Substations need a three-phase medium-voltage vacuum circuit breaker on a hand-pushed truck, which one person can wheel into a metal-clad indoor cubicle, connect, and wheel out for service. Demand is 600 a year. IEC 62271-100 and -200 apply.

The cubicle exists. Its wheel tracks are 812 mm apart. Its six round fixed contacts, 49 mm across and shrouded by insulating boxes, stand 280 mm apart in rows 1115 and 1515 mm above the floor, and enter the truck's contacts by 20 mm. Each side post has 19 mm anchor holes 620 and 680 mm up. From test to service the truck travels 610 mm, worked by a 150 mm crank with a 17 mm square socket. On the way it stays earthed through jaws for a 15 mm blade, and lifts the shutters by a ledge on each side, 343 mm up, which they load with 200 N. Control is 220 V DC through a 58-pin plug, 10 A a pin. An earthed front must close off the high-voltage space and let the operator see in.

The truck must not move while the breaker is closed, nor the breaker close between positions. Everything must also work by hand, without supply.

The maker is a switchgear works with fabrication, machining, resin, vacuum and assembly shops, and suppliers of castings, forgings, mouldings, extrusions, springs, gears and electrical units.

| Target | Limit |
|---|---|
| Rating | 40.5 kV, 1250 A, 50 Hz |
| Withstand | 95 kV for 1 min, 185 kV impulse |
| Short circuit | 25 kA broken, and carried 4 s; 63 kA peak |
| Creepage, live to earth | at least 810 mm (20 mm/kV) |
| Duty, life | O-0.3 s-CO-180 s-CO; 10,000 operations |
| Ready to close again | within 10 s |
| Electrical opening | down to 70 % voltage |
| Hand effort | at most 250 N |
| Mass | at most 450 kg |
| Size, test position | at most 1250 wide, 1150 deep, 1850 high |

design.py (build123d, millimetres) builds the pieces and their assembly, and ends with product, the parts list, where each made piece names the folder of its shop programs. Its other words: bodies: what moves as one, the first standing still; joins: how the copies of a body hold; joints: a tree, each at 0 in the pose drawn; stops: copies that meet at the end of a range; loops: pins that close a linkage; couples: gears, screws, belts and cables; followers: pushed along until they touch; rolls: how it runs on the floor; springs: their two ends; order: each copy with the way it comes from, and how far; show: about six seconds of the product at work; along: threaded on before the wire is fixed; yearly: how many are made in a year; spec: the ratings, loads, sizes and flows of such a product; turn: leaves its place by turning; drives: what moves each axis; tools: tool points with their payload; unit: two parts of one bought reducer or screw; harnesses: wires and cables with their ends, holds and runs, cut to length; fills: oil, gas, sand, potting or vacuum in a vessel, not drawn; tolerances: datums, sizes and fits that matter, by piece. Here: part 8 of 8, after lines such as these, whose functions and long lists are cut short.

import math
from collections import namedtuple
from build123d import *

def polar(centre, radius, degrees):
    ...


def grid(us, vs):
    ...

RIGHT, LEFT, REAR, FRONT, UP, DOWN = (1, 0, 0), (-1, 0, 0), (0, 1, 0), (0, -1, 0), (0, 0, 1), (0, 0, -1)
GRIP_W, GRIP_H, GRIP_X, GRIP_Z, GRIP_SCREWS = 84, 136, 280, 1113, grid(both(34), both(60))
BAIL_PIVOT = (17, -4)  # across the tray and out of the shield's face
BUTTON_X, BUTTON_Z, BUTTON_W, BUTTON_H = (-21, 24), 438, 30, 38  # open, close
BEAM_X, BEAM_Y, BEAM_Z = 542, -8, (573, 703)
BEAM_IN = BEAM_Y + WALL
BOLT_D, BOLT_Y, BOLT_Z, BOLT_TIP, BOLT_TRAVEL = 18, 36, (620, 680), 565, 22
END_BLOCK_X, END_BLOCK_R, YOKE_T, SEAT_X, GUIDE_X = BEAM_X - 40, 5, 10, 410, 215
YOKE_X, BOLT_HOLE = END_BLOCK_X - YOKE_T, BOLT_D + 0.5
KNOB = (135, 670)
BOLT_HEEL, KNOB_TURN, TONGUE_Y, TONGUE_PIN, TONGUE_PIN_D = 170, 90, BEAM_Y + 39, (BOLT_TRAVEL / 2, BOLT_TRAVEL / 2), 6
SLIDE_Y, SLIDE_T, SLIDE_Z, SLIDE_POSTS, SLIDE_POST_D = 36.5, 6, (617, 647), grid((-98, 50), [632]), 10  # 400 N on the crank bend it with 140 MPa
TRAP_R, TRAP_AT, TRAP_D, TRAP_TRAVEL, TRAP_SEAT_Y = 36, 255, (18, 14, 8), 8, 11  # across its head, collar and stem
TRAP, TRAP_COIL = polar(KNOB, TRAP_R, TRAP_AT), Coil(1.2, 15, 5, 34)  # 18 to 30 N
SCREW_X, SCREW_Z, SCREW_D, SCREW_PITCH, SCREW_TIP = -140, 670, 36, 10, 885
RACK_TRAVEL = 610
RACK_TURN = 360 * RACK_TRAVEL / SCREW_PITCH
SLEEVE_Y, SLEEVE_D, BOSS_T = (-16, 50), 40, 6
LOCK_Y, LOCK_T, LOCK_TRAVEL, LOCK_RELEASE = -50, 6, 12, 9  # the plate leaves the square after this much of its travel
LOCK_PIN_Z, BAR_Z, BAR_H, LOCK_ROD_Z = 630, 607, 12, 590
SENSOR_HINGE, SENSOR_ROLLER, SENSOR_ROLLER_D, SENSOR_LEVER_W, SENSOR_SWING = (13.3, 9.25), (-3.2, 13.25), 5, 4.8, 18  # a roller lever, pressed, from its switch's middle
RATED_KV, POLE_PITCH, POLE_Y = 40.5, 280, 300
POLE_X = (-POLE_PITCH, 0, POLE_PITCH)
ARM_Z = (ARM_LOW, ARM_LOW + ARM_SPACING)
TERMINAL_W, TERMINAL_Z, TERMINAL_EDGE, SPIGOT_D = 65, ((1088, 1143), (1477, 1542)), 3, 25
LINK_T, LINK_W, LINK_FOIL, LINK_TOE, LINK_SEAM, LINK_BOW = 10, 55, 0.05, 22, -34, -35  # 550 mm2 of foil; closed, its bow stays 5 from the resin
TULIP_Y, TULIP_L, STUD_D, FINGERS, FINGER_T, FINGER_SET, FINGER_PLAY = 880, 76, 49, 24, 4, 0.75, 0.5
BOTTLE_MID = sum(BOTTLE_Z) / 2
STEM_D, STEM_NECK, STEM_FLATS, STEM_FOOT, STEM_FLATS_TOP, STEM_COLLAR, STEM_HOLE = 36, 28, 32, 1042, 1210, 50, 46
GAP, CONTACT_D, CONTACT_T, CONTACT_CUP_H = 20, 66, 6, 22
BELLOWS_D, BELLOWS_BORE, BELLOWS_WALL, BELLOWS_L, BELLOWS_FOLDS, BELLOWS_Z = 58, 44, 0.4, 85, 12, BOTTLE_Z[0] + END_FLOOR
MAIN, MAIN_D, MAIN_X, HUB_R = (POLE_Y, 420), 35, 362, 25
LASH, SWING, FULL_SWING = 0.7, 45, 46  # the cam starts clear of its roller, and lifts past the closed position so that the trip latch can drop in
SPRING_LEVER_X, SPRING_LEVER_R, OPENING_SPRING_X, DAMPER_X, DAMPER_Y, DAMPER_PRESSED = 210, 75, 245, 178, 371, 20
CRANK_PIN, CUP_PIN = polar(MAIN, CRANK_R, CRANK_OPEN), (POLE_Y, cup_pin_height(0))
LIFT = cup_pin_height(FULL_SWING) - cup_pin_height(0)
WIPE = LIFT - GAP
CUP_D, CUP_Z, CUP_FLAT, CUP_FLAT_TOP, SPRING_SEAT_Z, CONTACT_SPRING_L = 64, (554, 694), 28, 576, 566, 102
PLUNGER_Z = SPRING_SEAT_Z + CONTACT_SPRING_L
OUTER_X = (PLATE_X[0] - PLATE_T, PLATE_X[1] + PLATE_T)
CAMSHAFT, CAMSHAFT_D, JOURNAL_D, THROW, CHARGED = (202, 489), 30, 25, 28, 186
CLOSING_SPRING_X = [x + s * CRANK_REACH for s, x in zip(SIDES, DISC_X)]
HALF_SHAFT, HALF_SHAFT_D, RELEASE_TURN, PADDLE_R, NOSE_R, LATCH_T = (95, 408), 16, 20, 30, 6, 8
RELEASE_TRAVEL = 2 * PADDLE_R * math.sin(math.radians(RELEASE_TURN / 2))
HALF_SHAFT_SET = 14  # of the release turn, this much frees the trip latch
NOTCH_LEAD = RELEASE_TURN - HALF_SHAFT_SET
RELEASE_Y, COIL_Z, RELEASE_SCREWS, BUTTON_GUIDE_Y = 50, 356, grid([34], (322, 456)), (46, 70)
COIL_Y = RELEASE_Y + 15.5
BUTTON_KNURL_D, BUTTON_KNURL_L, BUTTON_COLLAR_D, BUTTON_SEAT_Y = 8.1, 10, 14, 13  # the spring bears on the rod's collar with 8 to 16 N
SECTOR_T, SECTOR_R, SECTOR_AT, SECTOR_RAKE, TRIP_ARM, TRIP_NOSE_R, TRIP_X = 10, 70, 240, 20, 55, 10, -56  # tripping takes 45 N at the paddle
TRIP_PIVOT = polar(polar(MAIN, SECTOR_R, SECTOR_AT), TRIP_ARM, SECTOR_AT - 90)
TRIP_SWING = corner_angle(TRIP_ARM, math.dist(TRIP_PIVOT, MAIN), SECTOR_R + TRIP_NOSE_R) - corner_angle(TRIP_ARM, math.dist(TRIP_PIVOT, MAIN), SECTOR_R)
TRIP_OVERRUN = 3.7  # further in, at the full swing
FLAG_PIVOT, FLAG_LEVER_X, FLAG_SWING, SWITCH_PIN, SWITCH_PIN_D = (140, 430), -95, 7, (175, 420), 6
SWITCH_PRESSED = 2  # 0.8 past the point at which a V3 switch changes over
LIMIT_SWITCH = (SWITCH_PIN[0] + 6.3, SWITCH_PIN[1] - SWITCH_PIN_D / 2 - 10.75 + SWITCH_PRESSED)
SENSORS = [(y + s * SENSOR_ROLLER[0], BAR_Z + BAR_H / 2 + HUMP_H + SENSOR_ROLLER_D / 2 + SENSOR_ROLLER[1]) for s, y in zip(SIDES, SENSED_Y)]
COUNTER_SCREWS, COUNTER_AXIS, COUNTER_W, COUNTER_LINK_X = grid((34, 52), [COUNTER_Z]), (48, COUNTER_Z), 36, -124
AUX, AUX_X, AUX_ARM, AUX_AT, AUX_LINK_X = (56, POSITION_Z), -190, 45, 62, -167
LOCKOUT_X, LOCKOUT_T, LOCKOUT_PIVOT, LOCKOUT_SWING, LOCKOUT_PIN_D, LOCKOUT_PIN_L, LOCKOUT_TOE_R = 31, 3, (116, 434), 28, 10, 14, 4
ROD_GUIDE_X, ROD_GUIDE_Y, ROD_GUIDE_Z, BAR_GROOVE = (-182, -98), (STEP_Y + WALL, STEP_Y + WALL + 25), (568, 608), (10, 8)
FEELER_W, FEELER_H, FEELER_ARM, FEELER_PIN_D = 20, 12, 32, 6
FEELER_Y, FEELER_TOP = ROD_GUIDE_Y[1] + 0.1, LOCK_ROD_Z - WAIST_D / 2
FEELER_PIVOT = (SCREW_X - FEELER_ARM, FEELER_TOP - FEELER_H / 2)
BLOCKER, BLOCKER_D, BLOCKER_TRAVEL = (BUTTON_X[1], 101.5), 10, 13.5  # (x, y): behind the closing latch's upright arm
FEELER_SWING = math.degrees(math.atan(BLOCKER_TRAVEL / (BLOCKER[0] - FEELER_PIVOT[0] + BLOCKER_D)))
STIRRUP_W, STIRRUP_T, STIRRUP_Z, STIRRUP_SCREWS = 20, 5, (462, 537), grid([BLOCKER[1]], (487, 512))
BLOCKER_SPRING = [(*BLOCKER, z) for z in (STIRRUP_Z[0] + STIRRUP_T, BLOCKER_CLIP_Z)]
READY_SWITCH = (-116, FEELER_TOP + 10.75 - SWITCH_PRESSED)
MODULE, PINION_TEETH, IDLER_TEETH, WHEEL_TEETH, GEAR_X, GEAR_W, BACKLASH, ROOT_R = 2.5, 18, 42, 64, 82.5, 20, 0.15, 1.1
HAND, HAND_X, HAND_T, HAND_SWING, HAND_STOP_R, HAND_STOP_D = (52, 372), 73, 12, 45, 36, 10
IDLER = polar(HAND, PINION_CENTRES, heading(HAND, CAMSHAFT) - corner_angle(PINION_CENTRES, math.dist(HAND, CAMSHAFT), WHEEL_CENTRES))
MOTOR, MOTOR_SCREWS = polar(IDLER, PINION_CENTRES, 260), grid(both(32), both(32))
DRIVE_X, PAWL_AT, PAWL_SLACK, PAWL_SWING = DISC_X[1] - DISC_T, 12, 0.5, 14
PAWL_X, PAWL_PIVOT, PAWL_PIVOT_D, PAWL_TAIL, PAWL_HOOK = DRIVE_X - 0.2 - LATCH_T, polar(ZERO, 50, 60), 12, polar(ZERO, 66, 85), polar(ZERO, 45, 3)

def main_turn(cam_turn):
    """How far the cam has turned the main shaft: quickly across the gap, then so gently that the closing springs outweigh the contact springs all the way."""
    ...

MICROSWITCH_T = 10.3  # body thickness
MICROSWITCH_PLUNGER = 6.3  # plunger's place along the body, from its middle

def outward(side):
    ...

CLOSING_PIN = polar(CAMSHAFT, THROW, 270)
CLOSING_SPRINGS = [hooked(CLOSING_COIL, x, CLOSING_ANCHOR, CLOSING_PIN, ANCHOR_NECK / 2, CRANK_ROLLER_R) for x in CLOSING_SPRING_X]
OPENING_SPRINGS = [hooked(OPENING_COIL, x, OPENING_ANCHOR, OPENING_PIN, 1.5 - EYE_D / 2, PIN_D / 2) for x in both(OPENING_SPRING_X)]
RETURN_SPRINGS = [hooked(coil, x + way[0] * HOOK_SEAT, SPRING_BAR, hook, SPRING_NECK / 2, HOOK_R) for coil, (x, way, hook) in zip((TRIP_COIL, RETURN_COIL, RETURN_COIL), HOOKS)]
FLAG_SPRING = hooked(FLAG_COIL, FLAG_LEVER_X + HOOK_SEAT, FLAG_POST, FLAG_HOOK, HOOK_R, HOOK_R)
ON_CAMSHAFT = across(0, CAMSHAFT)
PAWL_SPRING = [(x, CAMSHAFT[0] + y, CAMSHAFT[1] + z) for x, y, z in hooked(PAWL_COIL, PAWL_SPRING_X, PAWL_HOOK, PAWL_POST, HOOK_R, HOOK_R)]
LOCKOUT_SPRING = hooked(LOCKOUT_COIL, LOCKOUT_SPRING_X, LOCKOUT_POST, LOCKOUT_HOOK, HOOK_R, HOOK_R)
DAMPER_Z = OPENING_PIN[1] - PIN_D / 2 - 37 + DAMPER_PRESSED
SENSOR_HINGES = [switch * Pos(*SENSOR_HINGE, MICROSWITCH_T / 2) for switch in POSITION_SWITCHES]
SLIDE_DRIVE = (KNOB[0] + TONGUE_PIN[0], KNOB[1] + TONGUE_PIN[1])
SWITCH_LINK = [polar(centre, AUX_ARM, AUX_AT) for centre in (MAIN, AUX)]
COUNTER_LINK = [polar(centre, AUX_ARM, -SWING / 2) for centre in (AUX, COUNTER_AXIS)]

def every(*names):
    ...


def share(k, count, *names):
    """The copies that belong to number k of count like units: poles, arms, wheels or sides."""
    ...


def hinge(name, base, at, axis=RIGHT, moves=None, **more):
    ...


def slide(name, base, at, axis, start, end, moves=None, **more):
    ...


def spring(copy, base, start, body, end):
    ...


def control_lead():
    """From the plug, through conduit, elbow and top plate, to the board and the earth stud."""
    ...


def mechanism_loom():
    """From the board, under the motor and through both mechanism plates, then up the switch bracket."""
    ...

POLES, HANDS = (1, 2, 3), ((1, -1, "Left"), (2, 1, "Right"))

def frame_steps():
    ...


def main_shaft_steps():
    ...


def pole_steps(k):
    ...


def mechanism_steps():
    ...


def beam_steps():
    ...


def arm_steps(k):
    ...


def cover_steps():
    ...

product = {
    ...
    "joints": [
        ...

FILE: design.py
        # It has this travel only while the breaker is open; closed, the interlock fork stands before its rod
        slide("lock plate", "beam", (SCREW_X, BEAM_Y, LOCK_PIN_Z), REAR, 0, LOCK_TRAVEL, after={"beam lock": KNOB_TURN}),
        hinge("lead screw", "beam", (SCREW_X, sum(SLEEVE_Y) / 2, SCREW_Z), REAR, range=[0, RACK_TURN], after={"beam lock": KNOB_TURN, "lock plate": LOCK_TRAVEL}),
        hinge("feeler", "truck", (FEELER_PIVOT[0], FEELER_Y + FEELER_W / 2, FEELER_PIVOT[1]), REAR, range=[0, FEELER_SWING]),
        slide("blocking pin", "truck", (*BLOCKER, sum(STIRRUP_Z) / 2), DOWN, 0, BLOCKER_TRAVEL),
        slide("interlock switch", "truck", (READY_SWITCH[0] + MICROSWITCH_PLUNGER, ROD_GUIDE_Y[1] + MICROSWITCH_T / 2, READY_SWITCH[1]), DOWN, 0, SWITCH_PRESSED),
        # The bolts have their travel only while the beam lock is open, and that turns only in the test position with the crank off
        *[slide(f"{hand.lower()} bolt", "beam", (s * END_BLOCK_X, BOLT_Y, BOLT_Z[0]), outward(-s), 0, BOLT_TRAVEL) for _, s, hand in HANDS],
        hinge("beam lock", "beam", (KNOB[0], BEAM_Y, KNOB[1]), FRONT, range=[0, KNOB_TURN], holds_by=["Lock housing-1", "Lock knob-1"]),
        slide("lock slide", "beam", (0, SLIDE_Y + SLIDE_T / 2, sum(SLIDE_Z) / 2), LEFT, 0, BOLT_TRAVEL),
        slide("trap pin", "beam", (TRAP[0], TRAP_SEAT_Y, TRAP[1]), REAR, 0, TRAP_TRAVEL),
        *[hinge(f"{hand.lower()} handle", "truck", (s * (GRIP_X - BAIL_PIVOT[0]), -BAIL_PIVOT[1], GRIP_Z), (0, 0, -s), range=[0, 90], holds_by="hand") for _, s, hand in HANDS],
        # The wheel only turns on, by this much at each charge
        hinge("charging", "truck", (GEAR_X + GEAR_W / 2, *CAMSHAFT), LEFT, moves="charging wheel", range=[0, CHARGED]),
        hinge("closing stroke", "charging wheel", (GEAR_X + GEAR_W / 2, *CAMSHAFT), LEFT, moves="camshaft", after={"closing coil": RELEASE_TRAVEL, "main shaft": FULL_SWING}),
        hinge("drive pawl", "camshaft", tuple((ON_CAMSHAFT * Pos(*PAWL_PIVOT, PAWL_X + LATCH_T / 2)).position), range=[0, PAWL_SWING]),
        *[hinge(name, "truck", (GEAR_X + GEAR_W / 2, *centre), LEFT) for name, centre in (("idler", IDLER), ("motor", MOTOR), ("hand pinion", HAND))],
        # Each pull turns the hand pinion through a one-way bearing while the motor freewheels
        hinge("hand lever", "truck", (HAND_X, *HAND), LEFT, range=[0, HAND_SWING], holds_by="hand"),
        hinge("main shaft", "truck", (0, *MAIN), range=[0, FULL_SWING]),
        *[hinge(f"toggle {k}", "main shaft", (x, *CRANK_PIN)) for k, x in zip(POLES, POLE_X)],
        *[slide(f"spring cup {k}", "truck", (x, POLE_Y, PLUNGER_Z), UP, 0, LIFT) for k, x in zip(POLES, POLE_X)],
        *[slide(f"wipe {k}", f"spring cup {k}", (x, POLE_Y, PLUNGER_Z), DOWN, 0, WIPE, moves=f"moving contact {k}") for k, x in zip(POLES, POLE_X)],
        slide("damper", "truck", (DAMPER_X, DAMPER_Y, DAMPER_Z), UP, 0, DAMPER_PRESSED),
        hinge("trip latch", "truck", (TRIP_X + LATCH_T / 2, *TRIP_PIVOT), range=[0, TRIP_SWING + TRIP_OVERRUN]),
        hinge("half shaft", "truck", (0, *HALF_SHAFT), range=[-NOTCH_LEAD, HALF_SHAFT_SET], after={"main shaft": SWING}),  # until the breaker is closed, the trip latch lies in its notch
        hinge("closing latch", "truck", (BUTTON_X[1], *HALF_SHAFT), LEFT, range=[0, RELEASE_TURN]),
        slide("open button", "truck", (BUTTON_X[0], RELEASE_Y, BUTTON_Z), REAR, 0, RELEASE_TRAVEL, after={"half shaft": -NOTCH_LEAD}),
        slide("trip coil", "truck", (BUTTON_X[0], COIL_Y, COIL_Z), UP, 0, RELEASE_TRAVEL, after={"half shaft": -NOTCH_LEAD}),
        # These two have their travel in the test and service positions only; between them the blocking pin bars it
        slide("close button", "truck", (BUTTON_X[1], RELEASE_Y, BUTTON_Z), REAR, 0, RELEASE_TRAVEL),
        slide("closing coil", "truck", (BUTTON_X[1], COIL_Y, COIL_Z), UP, 0, RELEASE_TRAVEL),
        {"name": "lockout", "type": "turn-slide", "on": "truck", "moves": "lockout", "at": (LOCKOUT_X + LOCKOUT_T / 2, *LOCKOUT_PIVOT), "axis": REAR, "about": LEFT,
         "range": {"slide": [0, RELEASE_TRAVEL], "turn": [0, LOCKOUT_SWING]}},
        hinge("charge flag", "truck", (FLAG_LEVER_X + 1.5, *FLAG_PIVOT), range=[0, FLAG_SWING]),
        *[slide(name, "truck", (OUTER_X[0] - (k + 0.5) * MICROSWITCH_T, SWITCH_PIN[0], LIMIT_SWITCH[1]), UP, 0, SWITCH_PRESSED) for k, name in enumerate(("motor switch", "charged switch"))],
        slide("test position", "truck", (SCREW_X, SENSORS[0][0] + MICROSWITCH_PLUNGER, SENSORS[0][1]), DOWN, 0, SWITCH_PRESSED),
        slide("service position", "truck", (SCREW_X, SENSORS[1][0] - MICROSWITCH_PLUNGER, SENSORS[1][1]), UP, 0, SWITCH_PRESSED),
        *[hinge(name, "truck", tuple(at.position), range=[0, SENSOR_SWING]) for name, at in zip(("test lever", "service lever"), SENSOR_HINGES)],
        hinge("switch link", "main shaft", (AUX_LINK_X, *SWITCH_LINK[0])),
        hinge("position flag", "truck", (AUX_X, *AUX)),
        hinge("counter link", "position flag", (COUNTER_LINK_X, *COUNTER_LINK[0])),
        hinge("counter", "truck", (OUTER_X[0] - COUNTER_W, *COUNTER_AXIS)),
    ],
    "loops": [
        *[{"between": [f"toggle {k}", f"spring cup {k}"], "at": (x, *CUP_PIN), "axis": RIGHT} for k, x in zip(POLES, POLE_X)],
        {"between": ["switch link", "position flag"], "at": (AUX_LINK_X, *SWITCH_LINK[1]), "axis": RIGHT},
        {"between": ["counter link", "counter"], "at": (COUNTER_LINK_X, *COUNTER_LINK[1]), "axis": RIGHT},
        {"between": ["lock slide", "beam lock"], "type": "slot", "along": UP, "at": (SLIDE_DRIVE[0], SLIDE_Y + SLIDE_T / 2, SLIDE_DRIVE[1]), "axis": FRONT},
    ],
    "couples": [
        {"follows": "racking", "drive": "lead screw", "ratio": SCREW_PITCH / 360, "between": ["Lead nut-1", "Lead screw-1"], "left": True, "unit": True},
        {"follows": "idler", "drive": "charging", "ratio": -WHEEL_TEETH / IDLER_TEETH, "between": ["Idler gear-1", "Charging wheel-1"]},
        {"follows": "motor", "drive": "idler", "ratio": -IDLER_TEETH / PINION_TEETH, "between": ["Motor pinion-1", "Idler gear-1"]},
        {"follows": "hand pinion", "drive": "idler", "ratio": -IDLER_TEETH / PINION_TEETH, "between": ["Hand pinion-1", "Idler gear-1"]},
    ],
    "followers": [
        *[{"joint": f"wipe {k}", "between": share(k, 3, "Contact"), "toward": -1} for k in POLES],
        {"joint": "damper", "between": ["Damper rod-1", "Opening pin-2"], "toward": 1},
        {"joint": "trip latch", "between": ["Trip roller-1", "Latch sector-1"], "toward": 1},
        {"joint": "drive pawl", "between": ["Drive pawl-1", "Ratchet-1", "Gear plate-1"], "toward": -1},
        {"joint": "lockout.slide", "between": ["Lockout pin-1", "Close button rod-1"], "toward": -1},
        {"joint": "lockout.turn", "between": ["Lockout lever-1", "Half shaft-1", "Roller lever-1"], "toward": -1},
        {"joint": "closing latch", "between": ["Closing latch-1", "Lockout pin-1", "Coil plunger-2"], "toward": -1},
        {"joint": "charge flag", "between": ["Charge flag-1", "Crank disc-1"], "toward": 1},
        {"joint": "motor switch", "between": ["Motor switch plunger-1", "Flag pin-1"], "toward": 1},
        {"joint": "charged switch", "between": ["Motor switch plunger-2", "Flag pin-1"], "toward": 1},
        {"joint": "test lever", "between": ["Position switch lever-1", "Position bar-1"], "toward": 1},
        {"joint": "service lever", "between": ["Position switch lever-2", "Position bar-1"], "toward": -1},
        {"joint": "test position", "between": ["Position switch plunger-1", "Position switch lever-1"], "toward": 1},
        {"joint": "service position", "between": ["Position switch plunger-2", "Position switch lever-2"], "toward": -1},
        {"joint": "trap pin", "between": ["Trap pin-1", "Top plate-1"], "toward": 1},
        {"joint": "feeler", "between": ["Feeler-1", "Interlock rod-1", "Guard cam-1"], "toward": -1},
        {"joint": "blocking pin", "between": ["Blocking pin-1", "Feeler-1"], "toward": -1},
        {"joint": "interlock switch", "between": ["Interlock switch plunger-1", "Feeler-1"], "toward": 1},
    ],
    "stops": [
        {"joint": "racking", "at": 0, "between": ["Beam-1", "Top plate-1"]},
        {"joint": "racking", "at": RACK_TRAVEL, "between": ["Travel stop ring-1", "Lead nut-1"]},
        {"joint": "lock plate", "at": LOCK_TRAVEL, "between": ["Lock plate-1", "Screw collar-1"]},
        {"joint": "charging", "at": CHARGED, "between": ["Catch roller-1", "Closing latch-1"]},
        {"joint": "hand lever", "at": HAND_SWING, "between": ["Hand lever-1", "Hand lever stop-1"]},
        {"joint": "half shaft", "at": HALF_SHAFT_SET, "between": ["Trip paddle-1", "Button rod-1"]},
        {"joint": "main shaft", "at": 0, "between": ["Opening pin-1", "Stop bolt-1"]},
    ],
    "springs": [
        # A closing spring's loop stays upright on its roller, so its fitted length is counted from the crank pin's centre, not from loop to loop
        *[spring(copy, "truck", (x, *polar(CLOSING_PIN, math.dist(*CLOSING_SPRINGS[0]), 270)), "camshaft", (x, *CLOSING_PIN)) for copy, x in zip(every("Closing spring"), CLOSING_SPRING_X)],
        *[spring(copy, "truck", start, "main shaft", end) for copy, (start, end) in zip(every("Opening spring"), OPENING_SPRINGS)],
        *[spring(f"{body.capitalize()} spring-1", "truck", start, body, end) for body, (start, end) in zip(("trip latch", "half shaft", "closing latch"), RETURN_SPRINGS)],
        *[spring(f"Contact spring-{k}", f"spring cup {k}", (x, POLE_Y, SPRING_SEAT_Z), f"moving contact {k}", (x, POLE_Y, PLUNGER_Z)) for k, x in zip(POLES, POLE_X)],
        *[spring(f"Bellows-{k}", "truck", (x, POLE_Y, BELLOWS_Z), f"moving contact {k}", (x, POLE_Y, BELLOWS_Z + BELLOWS_L)) for k, x in zip(POLES, POLE_X)],
        *[spring(f"Flexible link-{k}", "truck", (x, POLE_Y + LINK_SEAM, TERMINAL_Z[0][0] - LINK_T / 2), f"moving contact {k}", (x, POLE_Y - 15, STEM_FOOT)) for k, x in zip(POLES, POLE_X)],
        *[spring(f"Latch spring-{k}", "beam", (s * SEAT_X, BOLT_Y, BOLT_Z[1]), f"{hand.lower()} bolt", (s * YOKE_X, BOLT_Y, BOLT_Z[1])) for k, s, hand in HANDS],
        spring("Blocking pin spring-1", "truck", BLOCKER_SPRING[0], "blocking pin", BLOCKER_SPRING[1]),
        spring("Flag spring-1", "truck", FLAG_SPRING[0], "charge flag", FLAG_SPRING[1]),
        spring("Lockout spring-1", "truck", LOCKOUT_SPRING[0], "lockout", LOCKOUT_SPRING[1]),
        spring("Pawl spring-1", "camshaft", PAWL_SPRING[1], "drive pawl", PAWL_SPRING[0]),
        spring("Lock spring-1", "beam", (SCREW_X, BEAM_Y - BOSS_T, LOCK_PIN_Z), "lock plate", (SCREW_X, LOCK_Y + LOCK_T, LOCK_PIN_Z)),
        spring("Trap spring-1", "beam", (TRAP[0], BEAM_IN, TRAP[1]), "trap pin", (TRAP[0], TRAP_SEAT_Y, TRAP[1])),
        *[spring(copy, "truck", (x, BUTTON_GUIDE_Y[0], BUTTON_Z), body, (x, BUTTON_SEAT_Y, BUTTON_Z)) for copy, body, x in zip(every("Button spring"), ("open button", "close button"), BUTTON_X)],
    ],
    # Main circuit: 40.5 kV, 1250 A from the cubicle's fixed contacts, through tulip, arm, upper terminal, interrupter, flexible link, lower terminal, arm and tulip.
    # Control supply: 220 V DC, 3 A from the cubicle, through the control plug, the conduit and the lead grommet to the control board.
    #   Charging motor, 0.7 A: through the board's fuse, the first motor switch and a blocking diode; its current dies away in a varistor.
    #   Closing coil, 2 A: through the anti-pump relay, the second motor switch (made while the springs are charged),
    #     the interlock switch (made in the test and service positions only) and a break contact of the auxiliary switch.
    #   Trip coil, 2 A: through a make contact of the auxiliary switch. Both coils are fused in the cubicle.
    #   Position switches and the spare auxiliary contacts: free of potential, to the plug.
    # Earth: the bar under the floor lies in the cubicle's earth contact from the test position on. Toothed washers and serrated bolts and nuts bond the shield to the case.
    "harnesses": [control_lead(), mechanism_loom()],
    "fills": [{"in": f"Ceramic-{2 * k - 1}", "of": "vacuum", "litres": 1.6} for k in POLES],
    # The dowel holes of each pair are reamed through both pieces at assembly
    "tolerances": {"together": [["Trip cheek", "Trip latch"], ["Interlock fork", "Spring cup"]]},
    "rolls": {"along": REAR, "wheels": [[f"wheel {k}", f"Wheel-{k}"] for k in (1, 2, 3, 4)]},
    "drives": [
        {"joint": "charging", "by": ["Charging motor-1", "Motor shaft-1"], "rated": 85, "peak": 150, "speed": 25, "brake": True},  # the worm holds
        {"joint": "trip coil", "by": ["Release coil-1", "Coil plunger-1"], "rated": 120, "peak": 120, "speed": 600, "brake": False},
        {"joint": "closing coil", "by": ["Release coil-2", "Coil plunger-2"], "rated": 120, "peak": 120, "speed": 600, "brake": False},
    ],
    "tools": [{"on": f"Contact-{2 * k - 1}", "at": (x, POLE_Y, BOTTLE_MID - GAP / 2), "payload_kg": 0} for k, x in zip(POLES, POLE_X)],
    "order": [*frame_steps(), *main_shaft_steps(), *[step for k in POLES for step in pole_steps(k)], *mechanism_steps(), *beam_steps(),
              *[step for k in range(1, 7) for step in arm_steps(k)], *cover_steps()],
    "show": [
        {"move": {"left handle": 90, "right handle": 90, "left bolt": BOLT_TRAVEL, "right bolt": BOLT_TRAVEL}, "seconds": 0.4},
        {"move": {"left handle": 0, "right handle": 0, "left bolt": 0, "right bolt": 0}, "seconds": 0.4},
        {"move": {"beam lock": KNOB_TURN}, "seconds": 0.2},
        {"move": {"lock plate": LOCK_TRAVEL}, "seconds": 0.2},
        {"move": {"lead screw": RACK_TURN, "roll": RACK_TRAVEL}, "seconds": 2},
        {"move": {"lock plate": 0}, "seconds": 0.2},
        {"move": {"hand lever": HAND_SWING, "charging": HAND_SWING * PINION_TEETH / WHEEL_TEETH}, "seconds": 0.4},
        {"move": {"hand lever": 0, "charging": CHARGED}, "seconds": 0.9},
        {"move": {"close button": RELEASE_TRAVEL, "closing coil": RELEASE_TRAVEL}, "seconds": 0.2},
        *[{"move": {"closing stroke": cam - CHARGED, "main shaft": main_turn(cam + 5), "close button": 0}, "seconds": 0.08, "steady": True} for cam in (192, 205, 220, 235, 250, 280, 310, 340)],
        {"move": {"closing stroke": 360 - CHARGED, "half shaft": HALF_SHAFT_SET}, "seconds": 0.08, "steady": True},
        {"move": {"closing coil": 0, "main shaft": SWING}, "seconds": 0.4},
        {"move": {"open button": RELEASE_TRAVEL, "trip coil": RELEASE_TRAVEL, "half shaft": -NOTCH_LEAD}, "seconds": 0.2},
        {"move": {"main shaft": 0}, "seconds": 0.4},
        {"move": {"open button": 0, "trip coil": 0, "half shaft": 0}, "seconds": 0.2},
    ],
    "spec": {"size": [1130, 1033, 1640], "grams": 396000, "volts": 1000 * RATED_KV, "amps": 1250, "hz": 50, "ka": 25, "bil_kv": 185, "watts_lost": 300, "cooling": "AN",
             "loads": [{"joint": "main shaft", "newton_metres": 320}, {"joint": "lead screw", "newton_metres": 15}, {"joint": "hand lever", "newtons": 250}],
             "mates": [[f"Tulip finger-{FINGERS * k + 1}", f"tulip {STUD_D}", (x, TULIP_Y + TULIP_L, z), REAR] for k, (x, z) in enumerate(grid(POLE_X, ARM_Z))],
             "swap": {"pull": FRONT, "grip": "Latch handle-1", "release": "left bolt", "live": False, "tools": True}},
}
